We survey quarries and spoil heaps, and build our own field equipment.
We need a six-wheel rocker-bogie rover prototype, driven by an operator, to learn what ground such a vehicle can cross for us.

1. Quantity: one a year.
2. It travels in a case measuring 600 x 500 x 330 mm inside, with the wheels in any position, and weighs at most 6.5 kg with its battery.
3. With any one wheel on a 60 mm rock and the rest on level ground, all six wheels keep contact. It climbs a square ledge of 80 mm. Its body stays at least 125 mm above level ground.
4. It drives straight up a 30 degree slope of firm, dry soil, and reaches 0.12 m/s on the level.
5. It turns about a point no more than 0.4 m from its middle, on that slope as well.
6. It runs on 12 V for 1.5 hours at a mean draw of 16 W. It recharges within 16 hours from our 19 V supplies, which have a centre-positive 5.5 x 2.1 mm plug.
7. Our joystick box speaks RS-232 over a tether with a three-pin, 16 mm aviation plug. We want at least twelve state lights facing forward, and a switch on the rover that cuts drive and steering but leaves the control running.
8. It withstands 40 N sideways at the foot of any wheel, 56 N on the outer end of any wheel when it lies on its side, and 5 N m at either end of a suspension pivot's travel.
9. It works outdoors in dry weather, up to 35 °C, in sand and grit.
10. A failed wheel or its drive can be replaced in the field with hand tools. The electronics can be reached without disturbing the suspension.
11. The maker is a general prototype shop with machining, sheet metal, welding, printing and finishing, and suppliers for castings, mouldings, circuit boards and standard parts.

The designer's answer:

**What the ground asks**

I size for the full 6.5 kg, or 64 N. On 30 degrees the pull is 64 x sin 30 = 32 N. Sideways, 40 N at a front wheel's foot acts 170 mm below and 236 mm ahead of the rocker axis, 291 mm away in all: 11.6 N m of bending on the rocker's bearings. With the rover on its side, 56 N at that wheel's tip acts 267 mm away: 14.9 N m, which governs.

**1. Arms long enough for the rocks**

The wheels are 92.5 mm model-car tyres. The bogie pivot lies 125 mm ahead of the rocker axis and the rear axle 205 mm behind it. The bogie's arms are 111 mm forward and 81 mm back. Of the weight on the rocker axis, the front pair carries 26%, the middle pair 36% and the rear pair 38%, so the wheels that meet a ledge first are the lightest.

The hardest case is a middle wheel on a rock. At 60 mm the bogie tips asin(60/192) = 18 degrees nose down, while the rocker rises 6 degrees the other way. That makes 24 degrees of the 30 available; the limit is a 73 mm rock. Nose up, the range is 31 degrees, and an 80 mm ledge needs 19. The stops act 2 mm before a head or tyre would meet the rocker.

**2. Keeping the body level without a bar over the lid**

The body must take the mean of the two rockers' angles. A bar across the top, linked to 60 mm arms, would move 30 mm each way at full swing. It would fit under the height limit, but its joints would stand in the grit and it would have to come off before the cover.

I put three mitre gears, module 1.25 with 24 teeth, inside the body instead. Each half shaft has an 8 mm journal in two bearings 53 mm apart. The 14.9 N m bends that journal to 297 MPa at its shoulder, so the shafts are 42CrMo4 at 30 HRC, which yields above 650. A 4 mm pin in each shaft meets the housing at 30 degrees. At 5 N m it presses with about 300 N.

**3. Steering four corners, not skidding**

Skidding needs no servos. But dragging the corner tyres round on the slope, at a friction of 0.7, takes 5.6 N m, or 34 N of thrust at the 163 mm half track. The climb takes another 32 N, and six wheels at rated torque give 65 N in all, so nothing is left for rough ground.

So the corners steer by 60 degrees each way. The inner rear wheel then sets the turning point 249/tan 60 = 144 mm beyond its steering axis, 0.30 m from the rover's middle.

A wheel jammed at its tyre's edge pushes 1.0/0.046 = 22 N at 24 mm, or 0.52 N m. The servo gives 0.3 N m steadily and 0.8 stalled, so it holds this only briefly. An 8 mm kingpin in two bearings carries the wheel load; the servo only turns it.

**4. A motor in every wheel**

A chain from the body would have to cross the rocker, bogie and steering pivots to reach a front wheel. A 22 mm gearmotor fits inside the wheel and needs only two wires across the joints.

On the slope a rear wheel carries about 27% of the load (an estimate). It needs 0.27 x 32 N x 0.046 m = 0.40 N m against 0.5 rated. The driver limits current to 0.49 A, which gives 1 N m at a wedged wheel.

The rim runs on two 30 x 37 mm bearings round the motor, 21 mm apart. The 40 N side load puts 40 x 46/21 = 88 N on each. An acetal Oldham disc passes torque to the outer cone and floats 0.5 mm each way, so side loads miss the gearhead. The cone's tip screw passes knocks through cone and rim to the bearings. A lip with 0.6 mm of gap keeps out coarse grit without rubbing.

**5. Links that stay light**

- Rockers: 25.4 mm square, 6061, milled to a channel with 1.7 mm walls. It also shelters the front wires.
- Bogies: 12.7 mm plate, pocketed to a 1.9 mm web, on bronze bushes between two 4.76 mm plates.
- Struts: 19 x 5 mm. The side load gives 40 N x 121 mm = 4.8 N m at the top, or 95 MPa across the first row of screw holes.
- Rocker to shaft: an M5 cross screw, threaded through the shaft, draws it against the hub's bore and leaves no play.

**6. Power, heat and wires**

- Ten NiMH cells hold 30 Wh. At 85% use and 16 W that is 1.6 h. The pack sits ahead of the differential to balance the body.
- Charging at 0.25 A takes 14 h.
- The drive switch cuts motors and servos; the logic has its own 5 V regulator.
- Sixteen lamps stand in the front panel. A 60 mm fan moves air through the body.
- Most leads with different pin-outs differ in plug series or number of ways. But tether and servo leads share one plug type, so these are still to be marked with their board and header. Marks aren't enough for the battery: in a motor header it would bypass the power board's fuse and could start a fire, so its lead and header are XT30, which fits nothing else on the rover.
- Wires hang in slack loops at the pivots and are tied to the links between them.

**Making one rover**

At one a year nothing is tooled.

- Chassis, cover, panel, strap: 5052 sheet, 1.21 mm, laser cut and bent. Every bend has an inside radius of one thickness. The fan guard stays flat.
- Rockers, bogies, heads, pads, brackets, struts, housing, lid, heat sinks: 6061, milled. Inside corners take the cutter's radius.
- Pivot plates: 6061, laser cut, with the holes made in one set-up on the mill.
- Hubs, couplers, sleeves, rims, cones: 6061, turned. Seats that must run true share a chucking where they can.
- Half shafts and idler shaft: 42CrMo4, turned. Kingpins and bogie pins: 303 stainless, turned. Bushes: phosphor bronze. Coupling discs: acetal, milled.
- Boards: two-layer FR4.
- Bought: tyres, gearmotors, servos, gears, bearings, battery, fan, switches, plugs and fasteners.

**Assembly and service**

1. Build the differential. Pick shims for backlash and end play, then press the pins over an anvil through the floor's holes.
2. Fit boards, sockets, regulators, differential and battery to the chassis; then the panel, the wires and the cover.
3. Build the wheel units and steering corners. Shim each kingpin to 0.1 mm of end play.
4. Join heads and pads to rockers and bogies, and shut each bogie between its plates.
5. Clamp a collar on each half shaft, push the side on and tighten the cross screw. Add the wheel units and harness.

To change a wheel, cut two ties, pull one plug and undo two M3 screws. Eight screws free the cover, whose notches lift off the half shafts.

**Check against the brief**

1. Quantity: met; no tooling.
2. Size: met, about 545 mm long at full lock, 435 wide and 287 high, in 600 x 500 x 330. Mass: the design figure is 5 kg, but my link estimates add up to 5.8. Both are under 6.5; to be weighed.
3. 60 mm rock: met, 73 mm possible. 80 mm ledge: the travel is there, the friction it takes must be worked out, and the grip is to be tested. Clearance: met, 145 mm under the screw heads against 125.
4. Slope: torque suffices by estimate; it needs a friction of tan 30 = 0.58, to be tested. Speed: met, 0.145 m/s at 30 rpm.
5. Turning: met on the level, 0.30 m. On the slope: to be tested, with the rope on.
6. Run time: 1.6 h by calculation, a thin margin; to be tested, and if it falls short the cells must be larger. Charging: 14 h by calculation, but with the pack at 15 V, a diode at 0.7 and the sensing resistor at 1.25, the 19 V supply leaves the regulator only about 2 V, which an LM317 itself drops. A low-dropout current source must replace it; to be tested.
7. Tether, lights, cut-off: met, by a three-pin 16 mm socket for RS-232, sixteen lamps against twelve, and a switch that spares the logic.
8. Side load: to be tested. At a front wheel it twists the rocker's open front arm with 40 N x 193 mm = 7.7 N m, and an open channel is soft in twist; 56 N at the tip gives 8.2. The twist must be worked out before release, and a plate may have to close the channel. The 56 N and 5 N m cases are also to be tested on the whole rover, after a sum for the housing's 2 mm walls at the stops.
9. Dry use: the panel's wire windows and the fan opening admit dust, and the servos are unsealed. The openings need filters and the servos seals, not in the model yet. Life in grit, and the electronics' temperature at 35 °C, are to be tested.
10. Service: met for wheel units and electronics. A worn tyre is glued on, so its rim is changed with it.
11. Maker: met; machining, sheet metal work, finishing and bought parts suffice.

Other open points: the hanging wire loops can snag and need guards, and the wheels have no encoders or brakes. On a slope, shorted motor leads only slow a roll-back; whether gear friction holds the rover is to be tested. If it doesn't, the rover can roll back and strike whoever stands below. Brakes find no room behind the motors and would use up the spare run time, so its instructions demand a rope held from above on every slope, and nobody below. The rope's two 0.3 m legs are tied to eyes on top of the inner pivot plates, and run between the front servos. That needs the nose uphill, so the rover comes down a slope in reverse. Turned across the slope, the legs can catch on servos and wires; turning on the rope is to be tested. First the rope needs an anchorage that swings clear of them, and the buyer must say whether someone can always stand above.

design.py (build123d, millimetres) builds the pieces and their assembly, and ends with product, the parts list, where each made piece names the folder of its shop programs. Its other words: bodies: what moves as one, the first standing still; joins: how the copies of a body hold; joints: a tree, each at 0 in the pose drawn; stops: copies that meet at the end of a range; couples: gears, screws, belts and cables; rolls: how it runs on the floor; cables: drawn only; order: each copy with the way it comes from, and how far; show: about six seconds of the product at work; along: threaded on before the wire is fixed; yearly: how many are made in a year; spec: the ratings, loads, sizes and flows of such a product; drives: what moves each axis; tolerances: datums, sizes and fits that matter, by piece. Part 1 of 4:

FILE: design.py
"""Six-wheel rocker-bogie test rover: x forward, y to the left, z up."""

import math

from build123d import *


# ---------------------------------------------------------------- running gear
HALF_TRACK = 160  # body's middle to the rockers' middles and the steering axes
REAR_ARM = 205  # rocker axis back to the rear steering axis
PIVOT_X, PIVOT_DROP = 125, 86  # rocker axis to the bogie pivot
FRONT_ARM, MIDDLE_ARM, AXLE_DROP = 111, 81, 38  # bogie pivot to its two axles
WHEEL_OFFSET = 3  # tyre's middle outboard of the steering axis
ROCKER_SWING, STEER_SWING = 30, 60  # ranges from the level, straight position
NOSE_UP, NOSE_DOWN = 31, 30  # the bogie's stops, 2 mm before its head or its middle tyre would meet the rocker

RIDE_HEIGHT, LEAN = 189.1, 1.6
ROCKER_ANGLE = {"right": 6.7, "left": -6.7}
BOGIE_ANGLE = {"right": -6.7, "left": -26.9}
STEER_ANGLE = {"right front": -48, "right rear": 55, "left front": -26, "left rear": 30}
WHEEL_ANGLE = {"right front": 30, "right middle": 155, "right rear": 290, "left front": 355, "left middle": 30, "left rear": 0}

# ---------------------------------------------------------------- common holes
TAP_DRILL = {2: 1.6, 3: 2.5, 4: 3.3, 5: 4.2}
PITCH = {2: 0.4, 3: 0.5, 4: 0.7, 5: 0.8}
CLEAR = {2: 2.4, 3: 3.4, 4: 4.5, 5: 5.5}
CLINCH_HOLE = 4.2  # M3 self-clinching nut
DOWEL, DOWEL_PRESS, DOWEL_SLIP = 3, 2.98, 3.02  # ISO 2338 pin and its two reamed holes
COUNTERSINK = {3: 6.72, 5: 11.2}  # ISO 10642
LEAD_IN = 0.3
PAD_THREAD, EAR_THREAD, TAIL_THREAD, HORN_THREAD, LID_THREAD, CASE_THREAD, SINK_THREAD = 5, 5, 7, 3.5, 5, 6.8, 6.1  # how far screws enter blind holes

# ---------------------------------------------------------------- bearings
F688_BORE, F688_OD, F688_WIDTH, F688_FLANGE, F688_LIP = 8, 16, 5, 18, 1.1  # flanged ball bearing F688ZZ
F688_BALL, F688_RACE_PLAY = 2, 0.05
F688_SEAT, F688_LAND = 15.99, 10.4  # reamed seat; largest shoulder that touches the inner ring alone
B6706_BORE, B6706_OD, B6706_WIDTH = 30, 37, 4  # thin ball bearing 6706ZZ
B6706_INNER_LAND, B6706_OUTER_LAND, B6706_SEAT = 32, 35, 36.98  # the outer ring turns under load, so its seat is tight: 37 N7

# ---------------------------------------------------------------- wheel: z runs outboard from the tyre's middle
TYRE_D, TYRE_WIDTH, TYRE_SHOULDER = 92.5, 42, 10
TYRE_WALL, BEAD_WIDTH = 2.5, 6
KNOB_HEIGHT, KNOB_ROOT, KNOB_TIP, KNOBS, KNOB_ROW, SHOULDER_KNOB_ANGLE = 3, 4.8, 3.2, 18, 6, 40
RIM_D, LIP_D, RIM_INNER, RIM_OUTER = 52, 57, -25, 27
RIM_WELL_D, RIM_WELL, RIM_DRUM_D, RIM_HUB_END = 40, (-16.5, 9), 48.5, 10.6
RIM_RECESS_D, RIM_WEB, LABYRINTH = 48, -18.4, 0.6  # the sleeve's lip keeps this gap to recess and web, and touches neither
BEARING_AT = (-15, 6)  # inboard faces of the two wheel bearings
RIM_SHOULDER = (BEARING_AT[0] + B6706_WIDTH, BEARING_AT[1])  # they are pressed against it from both sides
RIM_WAIST_D, RIM_WAIST = 38, (RIM_SHOULDER[0] + 1.5, RIM_SHOULDER[1] - 1.5)
RING_T, RING_GROOVE, RING_WALL, RING_DEPTH = 0.7, 0.8, 2, 0.5  # spiral retaining ring
RING_AT = BEARING_AT[1] + B6706_WIDTH + 0.05
CONE_D, CONE_BAND, CONE_TIP_D, CONE_TIP = 66, 6, 7, 51.5
CONE_FLOOR, CONE_NECK_D, CONE_NECK_END = 38.2, 13, 46.5
CONE_ROOM = [(24.8, RIM_OUTER), (24.8, 31.8), (17, CONE_FLOOR)]  # hollow round the motor's nose
TIP_SCREW, TIP_SCREW_L = 3, 5  # its black head is the cone's point: it shuts the tip, and passes knocks through the cone to the wheel's bearings
CONE_HOLE_D, CONE_HOLE_AT = 4, 42.5  # behind the tip; a pin in it holds the cone while the tip screw is turned
CONE_HOLE_FLOOR = 11  # from the axis: the hole is blind, so no soil reaches disc or bearing
DRIVE_HUB_D, DRIVE_HUB_FLATS, DRIVE_HUB, HUB_SCREW_AT = 12, 9, (36, 45.5), 42.5  # on the motor's shaft
DISC_POCKET, DISC_POCKET_R, DISC_POCKET_DEPTH = 20, 4, 3.6  # square, in the cone's floor
DISC_T, DISC_PLAY, DISC_FLOAT, DISC_WINDOW_R = 3.2, 0.1, 0.5, 1.8  # Oldham disc: it slides along x on the hub and along y in the cone, so only torque passes
BAND_SCREW_AT, BAND_SCREW_ANGLES = 24, (110, 230, 350)  # set screws on the rim
BAND_SLOT, BAND_SLOT_DEPTH, BAND_SLOT_CLEAR = 4.4, 5.5, 11  # slots that lighten the band, and their degrees from the screws
MOTOR_D, MOTOR_FACE, GEARHEAD_L, CAN_L = 22, 33, 25.5, 29  # 22 mm planetary gearmotor
MOTOR_BOSS, MOTOR_PCD, MOTOR_TAG, MOTOR_TAG_L = 12, 17, 3, 3
MOTOR_SHAFT, MOTOR_SHAFT_L, MOTOR_FLAT, MOTOR_FLAT_L = 4, 12, 3.5, 8  # the shaft ends inside the drive hub, clear of cone and tip screw
DRIVE_HUB_BORE, SLEEVE_PILOT = MOTOR_SHAFT + 0.02, MOTOR_BOSS + 0.1
SLEEVE_FLANGE_D, SLEEVE_FACE, SLEEVE_FLANGE_END = 43, -27.5, RIM_WEB - LABYRINTH
SLEEVE_LIP_D, SLEEVE_LIP_AT = RIM_RECESS_D - 2 * LABYRINTH, SLEEVE_FLANGE_END - 2
SLEEVE_BORE, SLEEVE_NOSE_D, SLEEVE_NOSE_AT, SLEEVE_END = 22.3, 25, 12.5, 35.5
SLEEVE_WAIST = (RIM_SHOULDER[0] + 0.5, RIM_SHOULDER[1] - 0.5)  # relieved between the bearings
SLEEVE_MOUTH_D, SLEEVE_MOUTH_END = 29, -17
SLEEVE_KEY_DEPTH, SEAT_PLAY, SLEEVE_SCREW_R = 1.5, 0.1, 17.6  # slot for the strut's foot and its two screws

# ---------------------------------------------------------------- strut and steering: y runs outboard, z up from the axle
STRUT_WIDTH, STRUT_T, STRUT_TOP, STRUT_BEND = 19, 5, 77, 5
STRUT_NOSE, STRUT_KNEE, STRUT_LEG, STRUT_SHOULDER, STRUT_ANKLE, STRUT_FOOT = 15, -13, -38, 65, 29, 22
STRUT_SEAT = SLEEVE_FACE + SLEEVE_KEY_DEPTH + WHEEL_OFFSET
STRUT_SIDE = [(STRUT_NOSE, STRUT_TOP), (STRUT_KNEE, STRUT_TOP), (STRUT_LEG, STRUT_SHOULDER), (STRUT_LEG, STRUT_ANKLE), (STRUT_SEAT - STRUT_T, STRUT_FOOT),
              (STRUT_SEAT - STRUT_T, -STRUT_FOOT), (STRUT_SEAT, -STRUT_FOOT), (STRUT_SEAT, STRUT_FOOT + 3), (STRUT_LEG + STRUT_T, STRUT_ANKLE + 3),
              (STRUT_LEG + STRUT_T, STRUT_SHOULDER - 3), (STRUT_KNEE + 1, STRUT_TOP - STRUT_T), (STRUT_NOSE, STRUT_TOP - STRUT_T)]
STRUT_BENDS = (1, 2, 3, 4, 7, 8, 9, 10)  # corners of STRUT_SIDE that are rounded
STRUT_PILOT, STRUT_SCREW_PITCH, STRUT_WIRE_HOLE = 6, 12, 12
LINK = 25.4  # section of the rockers, height of the steering heads
HEAD_R, HEAD_BACK, HEAD_Z = 27, 28, 87
HEAD_BOSS_R, HEAD_WALL_R, HEAD_DECK = 10, 25.4, 4  # hollow underside
HEAD_SKIN, HEAD_POCKET, HEAD_POCKET_CLEAR = 2.4, 15, 38  # two arc pockets thin the deck: its thickness there, their width, their degrees from the bracket's screws
TAIL_L, TAIL_W, TAIL_T, TAIL_FILLET = 32, 12.7, 9, 5  # tail by which heads and pads are fixed to a link
TAIL_SCREWS, TAIL_DOWELS, TAIL_DOWEL_DEPTH = (11.5, 20.5), (4.5, 27.5), 5
TAIL_RELIEF = 0.2  # the dowels alone locate a rear head: its back face and its tail's flanks keep this far from the rocker
PAD_HALF, PAD_BACK, PAD_CORNER, PAD_END_CORNER = 16, 31, 3, 9
PAD_POCKET, PAD_POCKET_AT, PAD_POCKET_DEPTH, PAD_POCKET_R = (17, 27), 20, 7, 5  # in its underside
KINGPIN_FLANGE_D, KINGPIN_FLANGE_T = 23, 4
KINGPIN_PILOT_L, KINGPIN_TOP = 4, 125
KINGPIN_PLAY = 0.1  # end play: the shim under the coupler is picked for it from 0.1 to 1, with a feeler and a loose pin
BRACKET_R, BRACKET_T, POST_W, POST_T, POST_R = 24, 3, 19, 6, 1.5
POST_HOLE_D, POST_HOLE_AT = 3, 130  # in the outer post
BRACKET_SCREWS, BRACKET_BORE = [(14, -7), (-14, 7)], F688_FLANGE + 0.1  # it pilots on the upper bearing's flange
COUPLER_D, COUPLER_BORE, COUPLER_BODY, COUPLER_TOP, COUPLER_PIN_AT = 20, F688_BORE + 0.02, 116, 125.5, 120.5
HORN_T, HORN_HUB_D, HORN_H, HORN_SCREW_R = 2.5, 9, 4.5, 7.5
SERVO_L, SERVO_W, SERVO_AXIS, SERVO_LOW, SERVO_HIGH = 45, 23, 10.5, 132, 175.5
SERVO_EARS, SERVO_EAR_AT, SERVO_EAR_T, SERVO_HOLES = 59, 143.5, 3, (53, 10)
SERVO_SEAMS, SERVO_LEAD_AT, SERVO_MID = (148, 165.5), 169, SERVO_AXIS - SERVO_L / 2
SPLINE_D, SPLINE_TEETH, SPLINE_END, SPLINE_FLOAT = 5.9, 25, 127, 0.5  # 25T servo spline, clear of the floor of its socket
HEAD_TOP = HEAD_Z + LINK

# ---------------------------------------------------------------- rocker: origin on its axis
ROCKER_TOP, ROCKER_NOSE, ROCKER_CHAMFER = 35.5, 156, 13.4
ROCKER_BOTTOM, ROCKER_TAIL = HEAD_Z - PIVOT_DROP - AXLE_DROP, HEAD_BACK - REAR_ARM
ROCKER_END = ROCKER_TAIL + TAIL_RELIEF
ROCKER_SIDE = [(ROCKER_END, ROCKER_BOTTOM), (LINK - ROCKER_CHAMFER, ROCKER_BOTTOM), (LINK, ROCKER_BOTTOM + ROCKER_CHAMFER), (LINK, ROCKER_TOP - LINK),
               (ROCKER_NOSE, ROCKER_TOP - LINK), (ROCKER_NOSE, ROCKER_TOP), (ROCKER_CHAMFER - LINK, ROCKER_TOP), (-LINK, ROCKER_TOP - ROCKER_CHAMFER),
               (-LINK, ROCKER_BOTTOM + LINK), (ROCKER_END, ROCKER_BOTTOM + LINK)]
CHANNEL_W, CHANNEL_ROOF = 22, 1.7
CHANNEL_R, CHANNEL_FRONT = 7.2, 26
REAR_ROOF, FRONT_ROOF = ROCKER_BOTTOM + LINK - CHANNEL_ROOF, ROCKER_TOP - CHANNEL_ROOF
WELL_L, WELLS = 15, [(-16.3, 20.5), (16.3, FRONT_ROOF)]  # wells beside the hub: x and roof
HUB_D, HUB_PRESS, HUB_BORE, HUB_COLLAR_D, HUB_COLLAR_L = 14, 0.03, 9.57, 20, 12  # the bore closes by 0.02 when the hub is pressed in
# The cross screw, class 10.9 at 6 N m, is threaded through the half shaft and draws it hard against the hub's bore. Its countersunk head centres in the rocker,
# while the shaft turns and slides into line, so no two holes need match and no play is left.
CROSS_SCREW, CROSS_L, CROSS_RUN_OUT, HUB_CROSS_HOLE = 5, 20, 2, 6
PLATE_T, PLATE_TIP_R, PLATE_KNEE = 4.76, 9, 8
PLATE_BOLT, PLATE_HOLES, PLATE_HOLE_D = (134, 21), (10, 30, 40), 3  # spare holes, above the pivot
PLATE_DOWELS = [(122, 28), (149, 28)]
ROPE_EYE_AT, ROPE_EYE_D, ROPE_EAR_R = (134, 42), 6.5, 8  # eye for the safety rope, in an ear above the rocker
PIVOT_WIDTH = LINK + 2 * PLATE_T

# ---------------------------------------------------------------- bogie: origin on its pivot
BOGIE_T, BOGIE_FILLET = 12.7, 6.5
BOGIE_FRONT_TOP, BOGIE_REAR_TOP = HEAD_Z - AXLE_DROP, STRUT_TOP - AXLE_DROP
BOGIE_NOSE, BOGIE_TAIL = FRONT_ARM - HEAD_BACK, PAD_BACK - MIDDLE_ARM
BOGIE_SIDE = [(-12, -12), (52, 9), (BOGIE_NOSE, 42), (BOGIE_NOSE, BOGIE_FRONT_TOP), (34, BOGIE_FRONT_TOP), (14, 30), (-6, 30),
              (BOGIE_TAIL + TAIL_L, BOGIE_REAR_TOP), (BOGIE_TAIL, BOGIE_REAR_TOP), (BOGIE_TAIL, 34)]
BOGIE_CORNERS = {0: 12, 1: 20, 5: BOGIE_FILLET, 6: BOGIE_FILLET}  # corners of BOGIE_SIDE and their radii
BOGIE_POCKETS = [[(10, -2), (50, 11), (71, 33), (49, 33), (49, 46.5), (35, 46.5), (19, 30)], [(-11.5, -9), (-40, 26), (-20, 26)]]
BOGIE_POCKET_DEPTH, BOGIE_POCKET_R = 5.4, 3.5
BOGIE_TIES, TIE_HOLE, TIE_HOLE_IN = {0: 44, 1: 18, 9: 24}, 4, 5  # cable ties round the lower rib: edges of BOGIE_SIDE, and how far along them; their holes in the web
STOP_R, STOP_SLOT = 20, 6.5  # the stop pin's arc slot
STOP_D, STOP_END_PLAY, STOP_FLOAT = 5, 0.06, 0.1  # the stop pin's ends slip into both plates; its shoulders keep it there, and keep the plates off the bushes
STOP_SHORT = math.degrees((STOP_SLOT - STOP_D) / 2 / STOP_R)  # the slot's ends are centred this far short of the pin's
STOP_ARC = (90 - NOSE_UP + STOP_SHORT, 90 + NOSE_DOWN - STOP_SHORT)
BUSH_D, BUSH_L, BUSH_FLANGE_D, BUSH_FLANGE_T = 9, 6.2, 12, 6.2
PIN_D, PIN_PLAY, PIN_HEAD_D, PIN_HEAD_T, PIN_L = 6, 0.03, 10, 1.2, 37.5
BUSH_BORE = PIN_D + 0.02  # it closes to the pin's size when the bush is pressed in
CLIP_GROOVE_D, CLIP_T, CLIP_OD, CLIP_GROOVE, CLIP_AT = 5, 0.7, 11, 0.8, PIVOT_WIDTH + 0.4  # DIN 6799

# ---------------------------------------------------------------- body: origin in the middle of the rocker axis
BODY_REAR, BODY_FRONT, BODY_BOTTOM, BODY_TOP, COVER_HALF = -179, 85, -23, 117, 88.5
SHEET_T = 1.21  # the bends' inside radius is one thickness
EDGE_BREAK = 0.2  # brushed on to the free edges of cover and chassis
COVER_INSIDE, COVER_PLAY = COVER_HALF - SHEET_T, 0.3  # play on each face of the cover's sides, which spring to their screws
FLOOR, CHASSIS_HALF, CHASSIS_FLANGE = BODY_BOTTOM + SHEET_T, COVER_HALF + COVER_PLAY + SHEET_T, 13
ROOF, PANEL_HALF = BODY_TOP - SHEET_T, COVER_INSIDE - COVER_PLAY
COVER_REAR, COVER_BOTTOM = BODY_REAR + 3.2, BODY_BOTTOM + 3.2
PANEL_SIDE_FLANGE, PANEL_FLANGE, LEDGE_HALF, SHAFT_NOTCH = 20, 13, 84, 12
TOE_L, TOE_ANGLE, TOE_RELIEF, COVER_TOE, PANEL_TOE = 5, 15, 1.5, 58, 13  # lead-ins, bent inward: at the foot of the cover's sides and on top of the panel's
COVER_TOE_AT, PANEL_TOE_AT = COVER_BOTTOM + TOE_L + 0.5, ROOF - 2 * SHEET_T - TOE_L - 0.5
COVER_SCREWS = [(-105, BODY_BOTTOM + 8.5), (50, BODY_BOTTOM + 8.5), (BODY_REAR + 8.5, 52)]  # x and z, through the chassis's flanges
PANEL_SIDE_SCREW = (72.5, 52)
PANEL_FLOOR_SCREWS = [(BODY_FRONT - 8, y) for y in (-65, 65)]
FAN_AT, FAN_OPENING, FAN_PITCH, FAN_SIZE, FAN_T = (-60.5, 67.5), 58, 50, 60, 15  # 60 mm fan
GUARD_SLOT, GUARD_RADII, GUARD_SPOKE = 2.5, (17, 21.5, 26), 14  # arc slots, and the degrees left between them
LAMPS, LAMP_PITCH, LAMP_Z, BEZEL_D, LAMP_HOLE = 16, 9.9, 91, 8.6, 6.4
WINDOW, WINDOW_Y, WINDOW_Z, WINDOW_SCREWS = (58, 30), 44.5, 44, (68, 41)
SINK_L, SINK_BASE, SINK_SLOT = 37, 11, 3.4
UPPER_SINK = dict(y=-75, z=86, width=24, height=18, slots=(-8, -2.7, 2.7, 8))
LOWER_SINK = dict(y=-80.5, z=59, width=10, height=15, slots=(0,))
TO220_TAB, TO220_LEGS, MICA_T, TO220_BUSH = 1.3, 2.7, 0.1, 1.3  # the regulators' tabs are live, and insulated from the wall
SWITCHES, SWITCH_CUTOUT = [(58, 88), (26, 88)], (19.2, 13)  # main switch and drive cut-off: y and z
TETHER_AT, TETHER_HOLE = (-14, 88), 16.2  # GX16 socket
CHARGE_AT, CHARGE_NECK, CHARGE_FLATS, CHARGE_PLAY = (58, 55), 12, 11, 0.2  # 5.5 x 2.1 barrel socket; its nylon body keeps both poles off the wall
CHARGE_L, CHARGE_FLANGE, CHARGE_MOUTH, CHARGE_PIN, CHARGE_NUT = 14, (13.8, 2), (6.3, 10), 2, (14, 4.3)
CHARGE_TAG, CHARGE_TAGS = (2.2, 0.4, 4.5), {"centre": (0, 0), "sleeve": (0, -4), "switch": (0, 4)}
BATTERY, BATTERY_X = (44, 102, 28), 47
STRAP_W, STRAP_FOOT, STRAP_SCREW_Y, STRAP_TAB, STRAP_TAB_DROP, STRAP_PLAY = 24, 14, 61.5, 20, 18, 0.8
FOAM, FOAM_SQUEEZED = (20, 90, 6), 4  # pad between strap and battery, and its thickness when the strap is down

# ---------------------------------------------------------------- differential
GEAR_MODULE, GEAR_TEETH, GEAR_FACE, GEAR_BACKLASH = 1.25, 24, 6.5, 0.14  # mitre gears
GEAR_MOUNT, GEAR_HUB_D, GEAR_PIN_AT, GEAR_PIN = 28, 20, 23.5, 3  # from the cones' apex
SHIM_T, END_PLAY = 0.5, 0.05  # each shaft's two shims are picked from 0.1 to 1 on a trial with a loose pin: one sets the backlash, the other the end play
CASE_INNER = GEAR_MOUNT + SHIM_T + F688_LIP  # apex to the three inner bearing faces
CASE_HALF, CASE_END, CASE_ROOM, CASE_FLOOR, CASE_R = 19.5, 36.6, 17.5, -17, 6.5  # gear case
ARM_HALF, ARM_END, ARM_BAY, ARM_BAY_END, ARM_FLOOR, ARM_R = 12, 85.5, 10, 78.5, -19.5, 6.5  # its two arms
FOOT_HEIGHT, FOOT_SCREW_X = 11, 15  # the feet at their ends
STOP_PIN_D, STOP_PIN_OVER, STOP_PIN_PRESS, STOP_PIN_L, STOP_PIN_Y = 4, 0.01, 3.99, 24, 47  # an m6 pin is 0.004 to 0.012 over its size
ANVIL_HOLE = 12  # under each pin of the half shafts: an anvil backs the shaft while it is pressed, a punch drives it out; the chassis shuts them
ANVIL_HOLES = [(0, way * y) for way in (-1, 1) for y in (GEAR_PIN_AT - 0.5, STOP_PIN_Y)]
ARM_TOP = (ARM_BAY * math.cos(math.radians(ROCKER_SWING)) - STOP_PIN_D / 2) / math.sin(math.radians(ROCKER_SWING))  # the stop pin meets this edge
CASE_WALL_Y, CASE_SCREW_X = (CASE_INNER + CASE_END) / 2, 14
LID_SCREWS = [(x, y) for x in (-CASE_SCREW_X, CASE_SCREW_X) for y in (-CASE_WALL_Y, CASE_WALL_Y)]
LID_DOWELS = [(0, -CASE_WALL_Y), (0, CASE_WALL_Y)]
CASE_SCREWS = LID_SCREWS + [(x, y * (ARM_BAY_END + ARM_END) / 2) for x in (-FOOT_SCREW_X, FOOT_SCREW_X) for y in (-1, 1)]
LID_T, LID_BOSS_D, LID_BOSS_H, LID_DOWEL_DEPTH = 3, 22, 4.5, 8
SHAFT_D, SHAFT_END = 9.525, HALF_TRACK + LINK / 2 - 3
SHAFT_START, SHAFT_SHOULDER = 12, ARM_END + F688_LIP + SHIM_T + END_PLAY
IDLER_FOOT, IDLER_TOP = CASE_FLOOR + F688_LIP - F688_WIDTH, CASE_INNER + LID_BOSS_H  # the idler runs in the case's floor and in its lid
IDLER_COLLAR_AT, IDLER_COLLAR_T = CASE_FLOOR + F688_LIP + SHIM_T + END_PLAY, 1.5
COLLAR_D, COLLAR_L, COLLAR_AT = 19, 9.5, CHASSIS_HALF + 0.6

# ---------------------------------------------------------------- boards and their plugs: x, y, turn, side, kind
BOARD_T, BOARD_R, BOARD_HOLE, POWER_PIN_HOLE, STANDOFF = 1.6, 2, 3.2, dict(VH=1.7, XT=1.8), 10
FLOOR_BOARD, FLOOR_BOARD_SCREWS, POWER_BOARD_X, COMPUTER_X = (68, 110), (60, 102), -126, -56
DRIVE_BOARD, LAMP_BOARD, LAMP_BOARD_GAP = (76, 52), (164, 26), 9
VH2, VH3, VH4, KK2, KK3, KK4, KK5, KK6, KK10, XH2, XH3, XH4, XT2 = [(series, ways) for series, sizes in (("VH", (2, 3, 4)), ("KK", (2, 3, 4, 5, 6, 10)), ("XH", (2, 3, 4)), ("XT", (2,))) for ways in sizes]
POWER_PLUGS = {"J1": (24, 36, 90, 1, XT2), "J2": (-24, 34, 90, 1, VH3), "J3": (-24, 16.5, 90, 1, VH4), "J4": (18, 49, 180, 1, KK2), "J9": (2, 49, 0, 1, XH3),
               "J10": (-26, -35, 90, 1, XH4), "J5": (26, -14, 90, 1, KK5), "J6": (26, 8, 90, 1, KK5), "J7": (26, -36, 90, 1, KK4), "J8": (0, -48, 0, 1, XH2)}
COMPUTER_PLUGS = {"J1": (-26, -36, 90, 1, KK4), "J2": (26, -28, 90, 1, KK10), "J3": (26, 28, 90, 1, KK10), "J4": (0, 48, 0, 1, KK6), "J5": (-26, 36, 90, 1, KK3)}
DRIVE_PLUGS = {"J1": (-22, 2, 90, 1, VH2), "J2": (0, 2, 90, 1, VH2), "J3": (22, 2, 90, 1, VH2), "J4": (-11, 2, 90, 1, KK3), "J5": (11, 2, 90, 1, KK3),
               "J6": (0, 21.5, 0, -1, KK5), "J7": (0, -21.5, 0, -1, KK10)}
LAMP_PLUGS = {"J1": (0, 8.5, 0, -1, KK6)}
PLUG_PITCH, PLUG_DEPTH, PLUG_HEIGHT = dict(VH=3.96, KK=2.54, XH=2.5, XT=5), dict(VH=8.5, KK=5.8, XH=5.75, XT=5.2), dict(VH=17, KK=16, XH=9.8, XT=18)  # JST VH, Molex KK 254, JST XH and Amass XT30, mated
SHROUD_OVER, SHROUD_HEIGHT, SHROUD_WALL = 2.4, 7, 0.85  # an XH header's shroud: its length over the ways', its height and wall

# ---------------------------------------------------------------- the harness's ways: x forward, y outboard, z up
WIRE, LEAD, POWER_WIRE, BUNDLE = 1.4, 2, 2, 2.3  # diameters of a motor wire, a servo lead and a battery wire; a strand's offset in the bundle
TRUNK_D, BRANCH_D, PAIR_D = 7.2, 4.6, 3.4  # over a side's bundle, over a pair with a servo lead, and over a motor's pair
MOTOR_PLUG, MOTOR_PLUG_PITCH, MOTOR_PLUG_Z = (7, 4, 24), 2.5, 38  # JST RCY, mated, on each strut; the motor's half passes the grommet
TIE_W, TIE_T, TRUNK_TIES, ARM_TIE_X, STRUT_TIE_Z = 2.5, 1, (3, 5), -140, 42  # cable ties: at these points of the trunk, on the rear arm, round each strut and its plug
WIRE_TIE_Z = 57  # a second one binds the wires to the strut above the plug, so that neither steering nor a snag reaches the crimps
PAD_TIE_X, POST_TIE_Z = 20, 119  # and round each pad and each inner post
MOUNT, MOUNT_BRIDGE, MOUNTS_X = (12.7, 12.7, 3.4), (6, 1.2), (56, 98)  # tie mounts under the front arm's roof
CHANNEL_RUN = FRONT_ROOF - MOUNT[2] - TRUNK_D / 2
TRUNK = {"right": [(128, 46, 43), (149, 52, 26), (147, 69, 1), (120, 96, -12), (72, 106, -14), (41, 105, 0), (12, 108, 14)],  # on the body, from the panel to the half shaft
         "left": [(120, 45, 40), (136, 47, 18), (153, 62, 7), (146, 86, 20), (122, 99, 36), (80, 107, 37), (40, 108, 26), (12, 109, 16)]}
ALONG_REAR_ARM = [(-12, -42, 14), (-34, -20, 3), (-58, -4, -7), (-105, 0, -7.8), (-140, 0, -8), (-158, 0, -7.5)]  # on the rocker
INTO_CHANNEL = [(-10, -45, 10), (-15, -39, -4), (-2, -34, -15), (20, -25, -10), (33, -12, 2), (41, -2, 18), *[(x, 0, CHANNEL_RUN) for x in MOUNTS_X]]
DOWN_OUTSIDE = [(119, 2, 22), (127.5, 3.5, 25), (134, 4.5, 28.8), (141.5, 6, 23.5), (146, 8, 8), (147, 9.3, -18), (135, 9.5, -52)]  # over the plates' spacer
DOWN_INSIDE = [(109, -5, 19), (113, -9.5, -4), (114, -9.5, -50)]
PAST_PIVOT, ROUND_KNEE, UP_TO_HEAD, PAST_TAIL = (13, 9.3, 3), (50, 8.7, 10.5), (75, 13, 47), (72, 15, 43)  # on the bogie
BEHIND_PIVOT, UP_TO_PAD, OFF_PAD = [(-12, -9.3, 9), (-21, -8.7, 5)], (-47, -18, 39), [(-71, -24, 42), (-79, -36, 38)]
ROUND_HEAD, OFF_REAR_ARM = [(-20, 22, 106), (-3, 27, 114), (19, 19, 114.5), (27, -2, 114.5)], [(34, -12, 116)]  # about a steering axis
UP_TO_POST, BELOW_POST = [(22, -23, 118), (14, -39, 127), (5, -44, 129)], 108
TO_WIRE_TIE, DOWN_STRUT = (0, -39.5, 68), [(0, -39.4, 17), (0, -38, 10), (0, -35.5, 3.5), (0, -30, 0)]
SERVO_LOOP = {"right front": [(-24, 27, 104), (-8, 28, 130), (0, 25, 156)], "left front": [(-24, 28, 95), (-13, 47, 104), (-7, 60, 122), (-3, 54, 144), (0, 33, 162)],
              "right rear": [(24, 20, 119), (8, 30, 134), (0, 27, 157)], "left rear": [(24, 20, 119), (8, 30, 134), (0, 27, 157)]}
FAN_LOOP = [(-131, -57, 22), (-139, -68, 12), (-136, -72, -7), (-116, -70, -17), (-70, -68, -17), (-44, -68, -15),
            (-32, -72, -5), (-40, -77, 6), (-62, -79, 9), (-77, -79, 17)]  # slack to lift the cover off
STEERING_SLACK = 64  # of wire from post to strut, which are 58 apart at full lock
SHAFT_LACING_AT, SHAFT_LACING = (0, 112, 6.5), (9.5, 13.5)

UP, DOWN = (Align.CENTER, Align.CENTER, Align.MIN), (Align.CENTER, Align.CENTER, Align.MAX)
SIDES = {"right": -1, "left": 1}


def grid(pitch):
    """Four places in a rectangle about the origin."""
    return [(x * pitch[0] / 2, y * pitch[1] / 2) for x in (-1, 1) for y in (-1, 1)]


def polar(r, degrees):
    return r * math.cos(math.radians(degrees)), r * math.sin(math.radians(degrees))


def rounded(points, radii):
    """A polygon, with the corners that radii names rounded."""
    with BuildSketch(mode=Mode.PRIVATE) as shape:
        Polygon(*points, align=None)
        for corner, radius in radii.items():
            fillet(shape.vertices().sort_by_distance(points[corner])[0], radius)
    face = shape.sketch.face()
    return face if face.normal_at().Z > 0 else -face


def turned(profile):
    """Adds the solid that a profile of (radius, z) gives about the z axis."""
    revolve(Plane.XZ * rounded(profile, {}), Axis.Z)


def groove(d, start, end):
    """Cuts a turned piece down to d between two heights."""
    revolve(Plane.XZ * rounded([(d / 2, start), (d, start), (d, end), (d / 2, end)], {}), Axis.Z, mode=Mode.SUBTRACT)


def holes(plane, places, d, depth=None):
    """Round holes that run in against the plane's normal; without a depth they go right through."""
    with Locations(plane), Locations(*places):
        Cylinder(d / 2, depth or 1000, align=DOWN if depth else Align.CENTER, mode=Mode.SUBTRACT)


def lead_in(piece, d):
    """Chamfers the mouths of the bore of that diameter."""
    chamfer(piece.edges().filter_by(GeomType.CIRCLE).filter_by(lambda edge: abs(edge.radius - d / 2) < 0.005), LEAD_IN)


def dowel_slot(places):
    """Of two dowels the second enters a slot that points at the first."""
    (x0, y0), (x1, y1) = places
    with BuildSketch(mode=Mode.PRIVATE) as slot:
        with Locations((x1, y1)):
            SlotOverall(DOWEL + 1, DOWEL_SLIP, rotation=math.degrees(math.atan2(y1 - y0, x1 - x0)))
    return slot.sketch


def locating_holes(places, depth):
    holes(Plane.XY, places[:1], DOWEL_SLIP)
    extrude(dowel_slot(places), depth, mode=Mode.SUBTRACT)


def thread_depths(m, engaged):
    """Depths of the full thread and of the tap drill under a screw that enters so far."""
    return engaged + 2 * PITCH[m], engaged + 4 * PITCH[m]


def tapped(plane, places, m, engaged):
    thread, drill = thread_depths(m, engaged)
    holes(plane, places, m, thread)
    holes(plane, places, TAP_DRILL[m], drill)


def facing(z):
    """The plane at height z, seen from below, with x kept."""
    return Plane((0, 0, z), (1, 0, 0), (0, 0, -1))


def from_below(places):
    return [(x, -y) for x, y in places]


def flange(corner, along, wall, length, leg, t):
    """Adds a right-angled bend and its flange to a sheet. corner: where the outer faces' planes meet, at the bend's start;
    wall: from there into the sheet; the flange stands toward along x wall."""
    with BuildSketch(mode=Mode.PRIVATE) as section:
        with Locations((2 * t, 2 * t)):
            Circle(2 * t)
            Circle(t, mode=Mode.SUBTRACT)
        Rectangle(2 * t, 2 * t, align=Align.MIN, mode=Mode.INTERSECT)
        with Locations((0, 2 * t)):
            Rectangle(t, leg - 2 * t, align=Align.MIN)
    extrude(Plane(corner, wall, along) * section.sketch, length, dir=along)


def toe(start, along, onward, length, t):
    """Adds a shallow bend and a short leg to a sheet's edge. start: on the outer face, at the edge's end; the leg leans toward along x onward."""
    with BuildSketch(mode=Mode.PRIVATE) as section:
        with Locations((0, 2 * t)):
            Circle(2 * t)
            Circle(t, mode=Mode.SUBTRACT)
            Polygon((0, 0), (0, -3 * t), polar(3 * t, TOE_ANGLE - 90), align=None, mode=Mode.INTERSECT)
            with Locations(Rot(0, 0, TOE_ANGLE) * Pos(0, -2 * t)):
                Rectangle(TOE_L, t, align=Align.MIN)
    extrude(Plane(start, onward, along) * section.sketch, length, dir=along)


def break_edges(faces):
    """Of these faces of a sheet, those that were cut get both their edges broken."""
    def across(edge):
        return abs(edge.length - SHEET_T) < 0.01

    chamfer([edge for face in faces if any(map(across, face.edges())) for edge in face.edges() if not across(edge)], EDGE_BREAK)


# ================================================================ wheel
RIM_OUTSIDE = [(RIM_D / 2 - 0.02 - LEAD_IN, RIM_OUTER), (RIM_D / 2 - 0.02, RIM_OUTER - LEAD_IN), (RIM_D / 2 - 0.02, RIM_WELL[1]), (RIM_WELL_D / 2, RIM_WELL[1]),
               (RIM_WELL_D / 2, RIM_WELL[0]), (RIM_D / 2 - 0.02, RIM_WELL[0]), (RIM_D / 2 - 0.02, -TYRE_WIDTH / 2), (LIP_D / 2, -TYRE_WIDTH / 2),
               (LIP_D / 2, RIM_INNER + LEAD_IN), (LIP_D / 2 - LEAD_IN, RIM_INNER)]
RIM_RECESS = [(RIM_RECESS_D / 2, RIM_INNER), (RIM_RECESS_D / 2, RIM_WEB), (B6706_SEAT / 2 + 0.5, RIM_WEB), (B6706_SEAT / 2, RIM_WEB + 0.5)]
RIM_BORE = [(RIM_DRUM_D / 2, RIM_OUTER), (RIM_DRUM_D / 2, RIM_HUB_END), (B6706_SEAT / 2 + 0.5, RIM_HUB_END), (B6706_SEAT / 2, RIM_HUB_END - 0.5),
            (B6706_SEAT / 2, RIM_SHOULDER[1]), (B6706_OUTER_LAND / 2, RIM_SHOULDER[1])]
RIM_INNER_SEAT = [(B6706_SEAT / 2, RIM_SHOULDER[0]), (B6706_OUTER_LAND / 2, RIM_SHOULDER[0])]


def make_rim():
    with BuildPart() as rim:
        turned(RIM_OUTSIDE + RIM_RECESS + RIM_INNER_SEAT + RIM_BORE[::-1])
        groove(RIM_WAIST_D, *RIM_WAIST)
    return rim.part


CONE_OUTSIDE = [(CONE_TIP_D / 2, CONE_TIP), (CONE_D / 2, TYRE_WIDTH / 2 + CONE_BAND), (CONE_D / 2, TYRE_WIDTH / 2)]
CONE_INSIDE = [(RIM_D / 2 + LEAD_IN, TYRE_WIDTH / 2), (RIM_D / 2, TYRE_WIDTH / 2 + LEAD_IN), (RIM_D / 2, RIM_OUTER), *CONE_ROOM]
CONE_NECK = [(CONE_NECK_D / 2, CONE_FLOOR), (CONE_NECK_D / 2, CONE_NECK_END), (0, CONE_NECK_END), (0, CONE_TIP)]


def radial(r, degrees, z):
    """The plane that faces outward at that place on a piece turned about z."""
    return Plane((*polar(r, degrees), z), (0, 0, 1), (*polar(1, degrees), 0))


def band_slots():
    return [arc_slot((CONE_D + RIM_D) / 4, angle + BAND_SLOT_CLEAR, angle + 120 - BAND_SLOT_CLEAR, BAND_SLOT) for angle in BAND_SCREW_ANGLES]


def disc_pocket():
    with BuildSketch(mode=Mode.PRIVATE) as pocket:
        RectangleRounded(DISC_POCKET, DISC_POCKET, DISC_POCKET_R)
    return pocket.sketch


def make_cone():
    with BuildPart() as cone:
        turned(CONE_OUTSIDE + CONE_INSIDE + CONE_NECK)
        extrude(Plane.XY.offset(CONE_FLOOR) * disc_pocket(), DISC_POCKET_DEPTH, mode=Mode.SUBTRACT)
        chamfer(cone.faces().filter_by(Axis.Z).filter_by_position(Axis.Z, CONE_FLOOR - 0.01, CONE_FLOOR + 0.01)[0].inner_wires()[0].edges(), LEAD_IN)
        holes(Plane.XY, [(0, 0)], TIP_SCREW)
        holes(radial(CONE_D / 2, 0, CONE_HOLE_AT), [(0, 0)], CONE_HOLE_D, CONE_D / 2 - CONE_HOLE_FLOOR)
        for angle, slot in zip(BAND_SCREW_ANGLES, band_slots()):
            holes(radial(CONE_D / 2, angle, BAND_SCREW_AT), [(0, 0)], 3, (CONE_D - RIM_D) / 2 + 1)
            extrude(Plane.XY.offset(TYRE_WIDTH / 2) * slot, BAND_SLOT_DEPTH, mode=Mode.SUBTRACT)
    return cone.part


DRIVE_HUB_OUTSIDE = [(DRIVE_HUB_D / 2 - LEAD_IN, DRIVE_HUB[1]), (DRIVE_HUB_D / 2, DRIVE_HUB[1] - LEAD_IN), (DRIVE_HUB_D / 2, DRIVE_HUB[0])]
DRIVE_FLAT = (DRIVE_HUB_FLATS - DISC_PLAY) / 2


def make_drive_hub():
    with BuildPart() as hub:
        turned([(0, DRIVE_HUB[1]), *DRIVE_HUB_OUTSIDE, (0, DRIVE_HUB[0])])
        holes(Plane.XY, [(0, 0)], DRIVE_HUB_BORE)
        lead_in(hub, DRIVE_HUB_BORE)
        with Locations(*[(0, way * (DRIVE_FLAT + DRIVE_HUB_D / 2), CONE_FLOOR) for way in (-1, 1)]):  # two flats for the disc
            Box(DRIVE_HUB_D, DRIVE_HUB_D, DRIVE_HUB_D, align=UP, mode=Mode.SUBTRACT)
        holes(radial(DRIVE_HUB_D / 2, 0, HUB_SCREW_AT), [(0, 0)], 3, DRIVE_HUB_D / 2)
    return hub.part


def disc_outline():
    with BuildSketch(mode=Mode.PRIVATE) as outline:
        RectangleRounded(DISC_POCKET - DISC_PLAY, DISC_POCKET - 2 * DISC_FLOAT, DISC_POCKET_R)
    return outline.sketch


def disc_window():
    with BuildSketch(mode=Mode.PRIVATE) as window:
        RectangleRounded(DRIVE_HUB_D + 2 * DISC_FLOAT, DRIVE_HUB_FLATS, DISC_WINDOW_R)
    return window.sketch


def make_coupling_disc():
    with BuildPart() as disc:
        extrude(disc_outline(), DISC_T)
        extrude(disc_window(), DISC_T, mode=Mode.SUBTRACT)
    return disc.part


SLEEVE_OUTSIDE = [(SLEEVE_NOSE_D / 2 - LEAD_IN, SLEEVE_END), (SLEEVE_NOSE_D / 2, SLEEVE_END - LEAD_IN), (SLEEVE_NOSE_D / 2, SLEEVE_NOSE_AT),
                  (B6706_BORE / 2 - 0.5, SLEEVE_NOSE_AT), (B6706_BORE / 2, SLEEVE_NOSE_AT - 0.5), (B6706_BORE / 2, BEARING_AT[0]), (B6706_INNER_LAND / 2, BEARING_AT[0]),
                  (B6706_INNER_LAND / 2, SLEEVE_FLANGE_END), (SLEEVE_LIP_D / 2, SLEEVE_FLANGE_END)]
SLEEVE_FLANGE = [(SLEEVE_LIP_D / 2, SLEEVE_LIP_AT), (SLEEVE_FLANGE_D / 2, SLEEVE_LIP_AT), (SLEEVE_FLANGE_D / 2, SLEEVE_FACE)]
SLEEVE_INSIDE = [(SLEEVE_MOUTH_D / 2, SLEEVE_FACE), (SLEEVE_MOUTH_D / 2, SLEEVE_MOUTH_END), (SLEEVE_BORE / 2, BEARING_AT[0] + 2), (SLEEVE_BORE / 2, MOTOR_FACE), (SLEEVE_PILOT / 2, MOTOR_FACE)]
SLEEVE_SCREWS = [(0, -SLEEVE_SCREW_R), (0, SLEEVE_SCREW_R)]
MOTOR_SCREWS = [polar(MOTOR_PCD / 2, 45 + 90 * k) for k in range(4)]


def make_motor_sleeve():
    with BuildPart() as sleeve:
        turned(SLEEVE_OUTSIDE + SLEEVE_FLANGE + SLEEVE_INSIDE + [(SLEEVE_PILOT / 2, SLEEVE_END)])
        groove(B6706_BORE - 2 * RING_DEPTH, RING_AT, RING_AT + RING_GROOVE)  # for the retaining ring
        groove(SLEEVE_NOSE_D, *SLEEVE_WAIST)
        with Locations((0, 0, SLEEVE_FACE)):  # keys the sleeve to the strut's foot
            Box(STRUT_WIDTH + SEAT_PLAY, 2 * SLEEVE_FLANGE_D, SLEEVE_KEY_DEPTH, align=UP, mode=Mode.SUBTRACT)
        holes(Plane.XY.offset(SLEEVE_FLANGE_END), SLEEVE_SCREWS, 3, SLEEVE_FLANGE_END - SLEEVE_FACE)
        holes(Plane.XY.offset(SLEEVE_END), MOTOR_SCREWS, CLEAR[2], SLEEVE_END - MOTOR_FACE)
    return sleeve.part


# ================================================================ strut and steering
STRUT_SCREWS = grid((STRUT_SCREW_PITCH, STRUT_SCREW_PITCH))


def strut_side():
    return rounded(STRUT_SIDE, dict.fromkeys(STRUT_BENDS, STRUT_BEND))


def make_strut():
    with BuildPart() as strut:
        extrude(Plane.YZ * strut_side(), STRUT_WIDTH / 2, both=True)
        fillet(strut.edges().filter_by(Axis.Y).group_by(Axis.Z)[0], STRUT_BEND)
        top = Plane.XY.offset(STRUT_TOP)
        holes(top, [(0, 0)], STRUT_PILOT, STRUT_T)
        holes(top, STRUT_SCREWS, CLEAR[3], STRUT_T)
        holes(Plane.XZ, [(0, 0)], STRUT_WIRE_HOLE)
        holes(Plane.XZ, SLEEVE_SCREWS, CLEAR[3])
    return strut.part


def tail_holes(back, places):
    return [(back + x, 0) for x in places]


def head_outline():
    """The round head, with its flanks running to the link's width at the back face."""
    reach, bearing = math.hypot(HEAD_BACK, LINK / 2), math.degrees(math.atan2(LINK / 2, HEAD_BACK))
    x, y = polar(HEAD_R, bearing + math.degrees(math.acos(HEAD_R / reach)))
    with BuildSketch(mode=Mode.PRIVATE) as outline:
        Circle(HEAD_R)
        Polygon((x, y), (x, -y), (HEAD_BACK, -LINK / 2), (HEAD_BACK, LINK / 2), align=None)
    return outline.sketch


def with_tail(body, back):
    with BuildSketch(mode=Mode.PRIVATE) as outline:
        add(body)
        with Locations((back + TAIL_L / 2, 0)):
            Rectangle(TAIL_L, TAIL_W)
        fillet([v for v in outline.vertices() if abs(v.X - back) < 0.01 and abs(v.Y) < TAIL_W / 2 + 0.01], TAIL_FILLET)
    return outline.sketch


def head_hollow():
    with BuildSketch(mode=Mode.PRIVATE) as hollow:
        Circle(HEAD_WALL_R)
        Circle(HEAD_BOSS_R, mode=Mode.SUBTRACT)
    return hollow.sketch


def head_pockets():
    screws = [math.degrees(math.atan2(y, x)) for x, y in BRACKET_SCREWS]
    return [arc_slot((HEAD_BOSS_R + HEAD_WALL_R) / 2, angle + HEAD_POCKET_CLEAR, angle + 180 - HEAD_POCKET_CLEAR, HEAD_POCKET) for angle in screws]


def make_steering_head():
    with BuildPart() as head:
        extrude(head_outline(), LINK)
        extrude(with_tail(head_outline(), HEAD_BACK), TAIL_T)
        extrude(head_hollow(), LINK - HEAD_DECK, mode=Mode.SUBTRACT)
        for pocket in head_pockets():
            extrude(pocket, LINK - HEAD_SKIN, mode=Mode.SUBTRACT)
        holes(Plane.XY, [(0, 0)], F688_SEAT)
        lead_in(head, F688_SEAT)
        holes(Plane.XY, BRACKET_SCREWS, 3)
        holes(Plane.XY, tail_holes(HEAD_BACK, TAIL_SCREWS), CLEAR[4])
        locating_holes(tail_holes(HEAD_BACK, TAIL_DOWELS), TAIL_T)
    return head.part


def pad_outline():
    with BuildSketch(mode=Mode.PRIVATE) as outline:
        with Locations(((PAD_BACK - PAD_HALF) / 2, 0)):
            Rectangle(PAD_BACK + PAD_HALF, 2 * PAD_HALF)
        chamfer(outline.vertices().group_by(Axis.X)[-1], PAD_CORNER)
        chamfer(outline.vertices().group_by(Axis.X)[0], PAD_END_CORNER)
    return with_tail(outline.sketch, PAD_BACK)


def pad_pocket():
    with BuildSketch(mode=Mode.PRIVATE) as pocket:
        with Locations((PAD_POCKET_AT, 0)):
            RectangleRounded(*PAD_POCKET, PAD_POCKET_R)
    return pocket.sketch


def make_middle_pad():
    with BuildPart() as pad:
        extrude(pad_outline(), TAIL_T)
        holes(Plane.XY, [(0, 0)], STRUT_PILOT - 0.02)
        tapped(facing(0), STRUT_SCREWS, 3, PAD_THREAD)
        extrude(pad_pocket(), PAD_POCKET_DEPTH, mode=Mode.SUBTRACT)
        holes(Plane.XY, tail_holes(PAD_BACK, TAIL_SCREWS), CLEAR[4])
        locating_holes(tail_holes(PAD_BACK, TAIL_DOWELS), TAIL_T)
    return pad.part


KINGPIN_STEM = [(F688_BORE / 2 - 0.5, KINGPIN_TOP), (F688_BORE / 2, KINGPIN_TOP - 0.5), (F688_BORE / 2, HEAD_Z - F688_LIP), (F688_LAND / 2, HEAD_Z - F688_LIP),
                (F688_LAND / 2, STRUT_TOP + KINGPIN_FLANGE_T), (KINGPIN_FLANGE_D / 2, STRUT_TOP + KINGPIN_FLANGE_T), (KINGPIN_FLANGE_D / 2, STRUT_TOP)]
KINGPIN_PILOT = [(STRUT_PILOT / 2 - 0.015, STRUT_TOP), (STRUT_PILOT / 2 - 0.015, STRUT_TOP - KINGPIN_PILOT_L + 0.5), (STRUT_PILOT / 2 - 0.5, STRUT_TOP - KINGPIN_PILOT_L)]


def make_kingpin():
    with BuildPart() as kingpin:
        turned([(0, KINGPIN_TOP), *KINGPIN_STEM, *KINGPIN_PILOT, (0, STRUT_TOP - KINGPIN_PILOT_L)])
        holes(Plane.YZ, [(0, COUPLER_PIN_AT)], GEAR_PIN)  # the coupler's pin carries the steering torque, and the leg when it hangs
        holes(Plane.XY, STRUT_SCREWS, 3)
    return kingpin.part


COUPLER_LAND = HEAD_TOP + F688_LIP + SHIM_T + KINGPIN_PLAY
COUPLER_OUTSIDE = [(F688_LAND / 2, COUPLER_LAND), (F688_LAND / 2, COUPLER_BODY), (COUPLER_D / 2, COUPLER_BODY), (COUPLER_D / 2, COUPLER_TOP)]
HORN_SCREWS = [(0, -HORN_SCREW_R), (0, HORN_SCREW_R)]


def make_coupler():
    with BuildPart() as coupler:
        turned([(0, COUPLER_LAND), *COUPLER_OUTSIDE, (0, COUPLER_TOP)])
        holes(Plane.XY, [(0, 0)], COUPLER_BORE)
        holes(Plane.YZ, [(0, COUPLER_PIN_AT)], GEAR_PIN)
        tapped(Plane.XY.offset(COUPLER_TOP), HORN_SCREWS, 2, HORN_THREAD)
    return coupler.part


POSTS = [(0, SERVO_MID + way * (SERVO_EARS - POST_T) / 2) for way in (-1, 1)]
EAR_SCREWS = [(x, SERVO_MID + y) for x, y in grid(SERVO_HOLES[::-1])]


def bracket_outline():
    """A disc over the head, drawn out to carry the inner post."""
    end = SERVO_MID - SERVO_EARS / 2
    reach, bearing = math.hypot(POST_W / 2, end), math.degrees(math.atan2(end, POST_W / 2))
    x, y = polar(BRACKET_R, bearing + math.degrees(math.acos(BRACKET_R / reach)))
    with BuildSketch(mode=Mode.PRIVATE) as outline:
        Circle(BRACKET_R)
        Polygon((x, y), (-x, y), (-POST_W / 2, end), (POST_W / 2, end), align=None)
    return outline.sketch


def posts():
    with BuildSketch(mode=Mode.PRIVATE) as outline:
        with Locations(*POSTS):
            RectangleRounded(POST_W, POST_T, POST_R)
    return outline.faces()

def make_servo_bracket():
    with BuildPart() as bracket:
        extrude(Plane.XY.offset(HEAD_TOP) * bracket_outline(), BRACKET_T)
        for post in posts():
            extrude(Plane.XY.offset(HEAD_TOP) * post, SERVO_EAR_AT - HEAD_TOP)
        holes(Plane.XY, [(0, 0)], BRACKET_BORE)
        with Locations(Plane.XY.offset(HEAD_TOP + BRACKET_T)), Locations(*BRACKET_SCREWS):
            CounterSinkHole(CLEAR[3] / 2, COUNTERSINK[3] / 2, BRACKET_T, 90)
        tapped(Plane.XY.offset(SERVO_EAR_AT), EAR_SCREWS, 3, EAR_THREAD)
        holes(radial(POSTS[1][1] + POST_T / 2, 90, POST_HOLE_AT), [(0, 0)], POST_HOLE_D, POST_T)
    return bracket.part


# ================================================================ rocker and bogie
def well(x):
    with BuildSketch(mode=Mode.PRIVATE) as outline:
        with Locations((x, 0)):
            RectangleRounded(WELL_L, CHANNEL_W, CHANNEL_R)
    return outline.sketch


def channel(start, end):
    """A rocker's channel in plan: round corners at its start, open at its end."""
    half = CHANNEL_W / 2
    return rounded([(start, -half), (end, -half), (end, half), (start, half)], {0: CHANNEL_R, 3: CHANNEL_R})


SEAT_HALF, SEAT_END = TAIL_W / 2 + TAIL_RELIEF, ROCKER_TAIL + TAIL_L


def tail_seat(run_out=0):
    """The slot that takes the head's tail, flared to clear its fillets; it may run on into the air at both ends."""
    flare = SEAT_HALF + TAIL_FILLET
    edge = [(ROCKER_TAIL - run_out, flare + run_out), (ROCKER_TAIL + TAIL_FILLET, SEAT_HALF), (SEAT_END + CHANNEL_R + run_out, SEAT_HALF)]
    return rounded(edge + from_below(edge)[::-1], {})


def make_rocker():
    with BuildPart() as rocker:
        extrude(Plane.XZ * rounded(ROCKER_SIDE, {}), LINK / 2, both=True)
        under = Plane.XY.offset(ROCKER_BOTTOM)
        extrude(under * channel(SEAT_END, LINK + 1), REAR_ROOF - ROCKER_BOTTOM, mode=Mode.SUBTRACT)
        extrude(under * channel(CHANNEL_FRONT, ROCKER_NOSE + 1), FRONT_ROOF - ROCKER_BOTTOM, mode=Mode.SUBTRACT)
        extrude(under * tail_seat(), TAIL_T, mode=Mode.SUBTRACT)
        seat = facing(ROCKER_BOTTOM + TAIL_T)
        tapped(seat, tail_holes(ROCKER_TAIL, TAIL_SCREWS), 4, TAIL_THREAD)
        holes(seat, tail_holes(ROCKER_TAIL, TAIL_DOWELS), DOWEL_PRESS, TAIL_DOWEL_DEPTH + 1)
        for x, roof in WELLS:
            extrude(under * well(x), roof - ROCKER_BOTTOM, mode=Mode.SUBTRACT)
        holes(Plane.XZ, [(0, 0)], HUB_D)
        lead_in(rocker, HUB_D)
        with Locations(facing(REAR_ROOF)):
            CounterSinkHole(CLEAR[CROSS_SCREW] / 2, COUNTERSINK[CROSS_SCREW] / 2, CROSS_L + CROSS_RUN_OUT, 90)
        holes(Plane.XZ, [PLATE_BOLT], CLEAR[4])
        holes(Plane.XZ, PLATE_DOWELS, DOWEL_PRESS)
    return rocker.part


HUB_OUTSIDE = [(HUB_D / 2 - 0.5, LINK / 2), ((HUB_D + HUB_PRESS) / 2, LINK / 2 - 0.5), ((HUB_D + HUB_PRESS) / 2, -LINK / 2), (HUB_COLLAR_D / 2, -LINK / 2),
               (HUB_COLLAR_D / 2, -LINK / 2 - HUB_COLLAR_L)]


def make_rocker_hub():
    with BuildPart() as hub:
        turned([(0, LINK / 2), *HUB_OUTSIDE, (0, HUB_OUTSIDE[-1][1])])
        holes(Plane.XY, [(0, 0)], HUB_BORE)
        holes(Plane.XZ, [(0, 0)], HUB_CROSS_HOLE)
    return hub.part


def plate_outline():
    rear, knee = PIVOT_X - PLATE_TIP_R, (ROCKER_NOSE - PIVOT_X, PLATE_KNEE + PIVOT_DROP)
    x, y = polar(PLATE_TIP_R, math.degrees(math.atan2(knee[1], knee[0]) - math.acos(PLATE_TIP_R / math.hypot(*knee))))
    with BuildSketch(mode=Mode.PRIVATE) as outline:
        Polygon((rear, ROCKER_TOP), (rear, -PIVOT_DROP), (PIVOT_X + x, y - PIVOT_DROP), (ROCKER_NOSE, PLATE_KNEE), (ROCKER_NOSE, ROCKER_TOP), align=None)
        with Locations((PIVOT_X, -PIVOT_DROP)):
            Circle(PLATE_TIP_R)
        with Locations(ROPE_EYE_AT):
            Circle(ROPE_EAR_R)
            Rectangle(2 * ROPE_EAR_R, 2 * ROPE_EAR_R, align=(Align.CENTER, Align.MAX))
    return outline.sketch


def above_pivot(*heights):
    return [(PIVOT_X, height - PIVOT_DROP) for height in heights]


def make_pivot_plate():
    with BuildPart() as plate:
        extrude(plate_outline(), PLATE_T)
        holes(Plane.XY, above_pivot(0), PIN_D)
        holes(Plane.XY, above_pivot(STOP_R, *PLATE_HOLES), PLATE_HOLE_D)
        holes(Plane.XY, [ROPE_EYE_AT], ROPE_EYE_D)
        lead_in(plate, ROPE_EYE_D)  # spares the rope
        holes(Plane.XY, [PLATE_BOLT], CLEAR[4])
        locating_holes(PLATE_DOWELS, PLATE_T)
    return plate.part


def bogie_side():
    return rounded(BOGIE_SIDE, BOGIE_CORNERS)


def bogie_pockets():
    return [rounded(pocket, dict.fromkeys(range(len(pocket)), BOGIE_POCKET_R)) for pocket in BOGIE_POCKETS]


def arc_slot(r, start, end, width):
    with BuildSketch(mode=Mode.PRIVATE) as slot:
        SlotArc(Edge.make_circle(r, start_angle=start, end_angle=end), width)
    return slot.sketch


BOGIE_SEATS = [(BOGIE_FRONT_TOP, BOGIE_NOSE - TAIL_L), (BOGIE_REAR_TOP, BOGIE_TAIL)]  # height and rear end of the two tails


def on_rib(edge, inward):
    """A tie's place on that edge of the bogie, so far in from it, and the edge's direction; both as x and z."""
    start, end = Vector(BOGIE_SIDE[edge]), Vector(BOGIE_SIDE[(edge + 1) % len(BOGIE_SIDE)])
    along = (end - start).normalized()
    place = start + along * BOGIE_TIES[edge] + Vector(-along.Y, along.X) * inward
    return (place.X, place.Y), (along.X, along.Y)


TIE_HOLES = [on_rib(edge, TIE_HOLE_IN)[0] for edge in BOGIE_TIES]


def make_bogie():
    with BuildPart() as bogie:
        extrude(Plane.XZ * bogie_side(), BOGIE_T / 2, both=True)
        for way in (-1, 1):
            for pocket in bogie_pockets():
                extrude(Plane.XZ.offset(way * BOGIE_T / 2) * pocket, -way * BOGIE_POCKET_DEPTH, mode=Mode.SUBTRACT)
        extrude(Plane.XZ * arc_slot(STOP_R, *STOP_ARC, STOP_SLOT), BOGIE_T, both=True, mode=Mode.SUBTRACT)
        holes(Plane.XZ, TIE_HOLES, TIE_HOLE)
        holes(Plane.XZ, [(0, 0)], BUSH_D)
        lead_in(bogie, BUSH_D)
        for top, start in BOGIE_SEATS:
            tapped(Plane.XY.offset(top), tail_holes(start, TAIL_SCREWS), 4, TAIL_THREAD)
            holes(Plane.XY.offset(top), tail_holes(start, TAIL_DOWELS), DOWEL_PRESS, TAIL_DOWEL_DEPTH + 1)
    return bogie.part


BUSH_OUTSIDE = [(BUSH_D / 2 - 0.4, -BUSH_L), (BUSH_D / 2 + 0.02, 0.4 - BUSH_L), (BUSH_D / 2 + 0.02, 0), (BUSH_FLANGE_D / 2, 0), (BUSH_FLANGE_D / 2, BUSH_FLANGE_T)]


def make_bogie_bush():
    with BuildPart() as bush:
        turned([(0, -BUSH_L), *BUSH_OUTSIDE, (0, BUSH_FLANGE_T)])
        holes(Plane.XY, [(0, 0)], BUSH_BORE)
    return bush.part


PIN_OUTSIDE = [(PIN_D / 2 - 0.5, -PIN_L), ((PIN_D - PIN_PLAY) / 2, 0.5 - PIN_L), ((PIN_D - PIN_PLAY) / 2, 0), (PIN_HEAD_D / 2, 0), (PIN_HEAD_D / 2, PIN_HEAD_T)]


def make_bogie_pin():
    with BuildPart() as pin:
        turned([(0, -PIN_L), *PIN_OUTSIDE, (0, PIN_HEAD_T)])
        groove(CLIP_GROOVE_D, -CLIP_AT - CLIP_GROOVE, -CLIP_AT)
    return pin.part


STOP_END_R, STOP_SHOULDER = (PLATE_HOLE_D - STOP_END_PLAY) / 2, (LINK - STOP_FLOAT) / 2
STOP_TIP = STOP_SHOULDER + PLATE_T
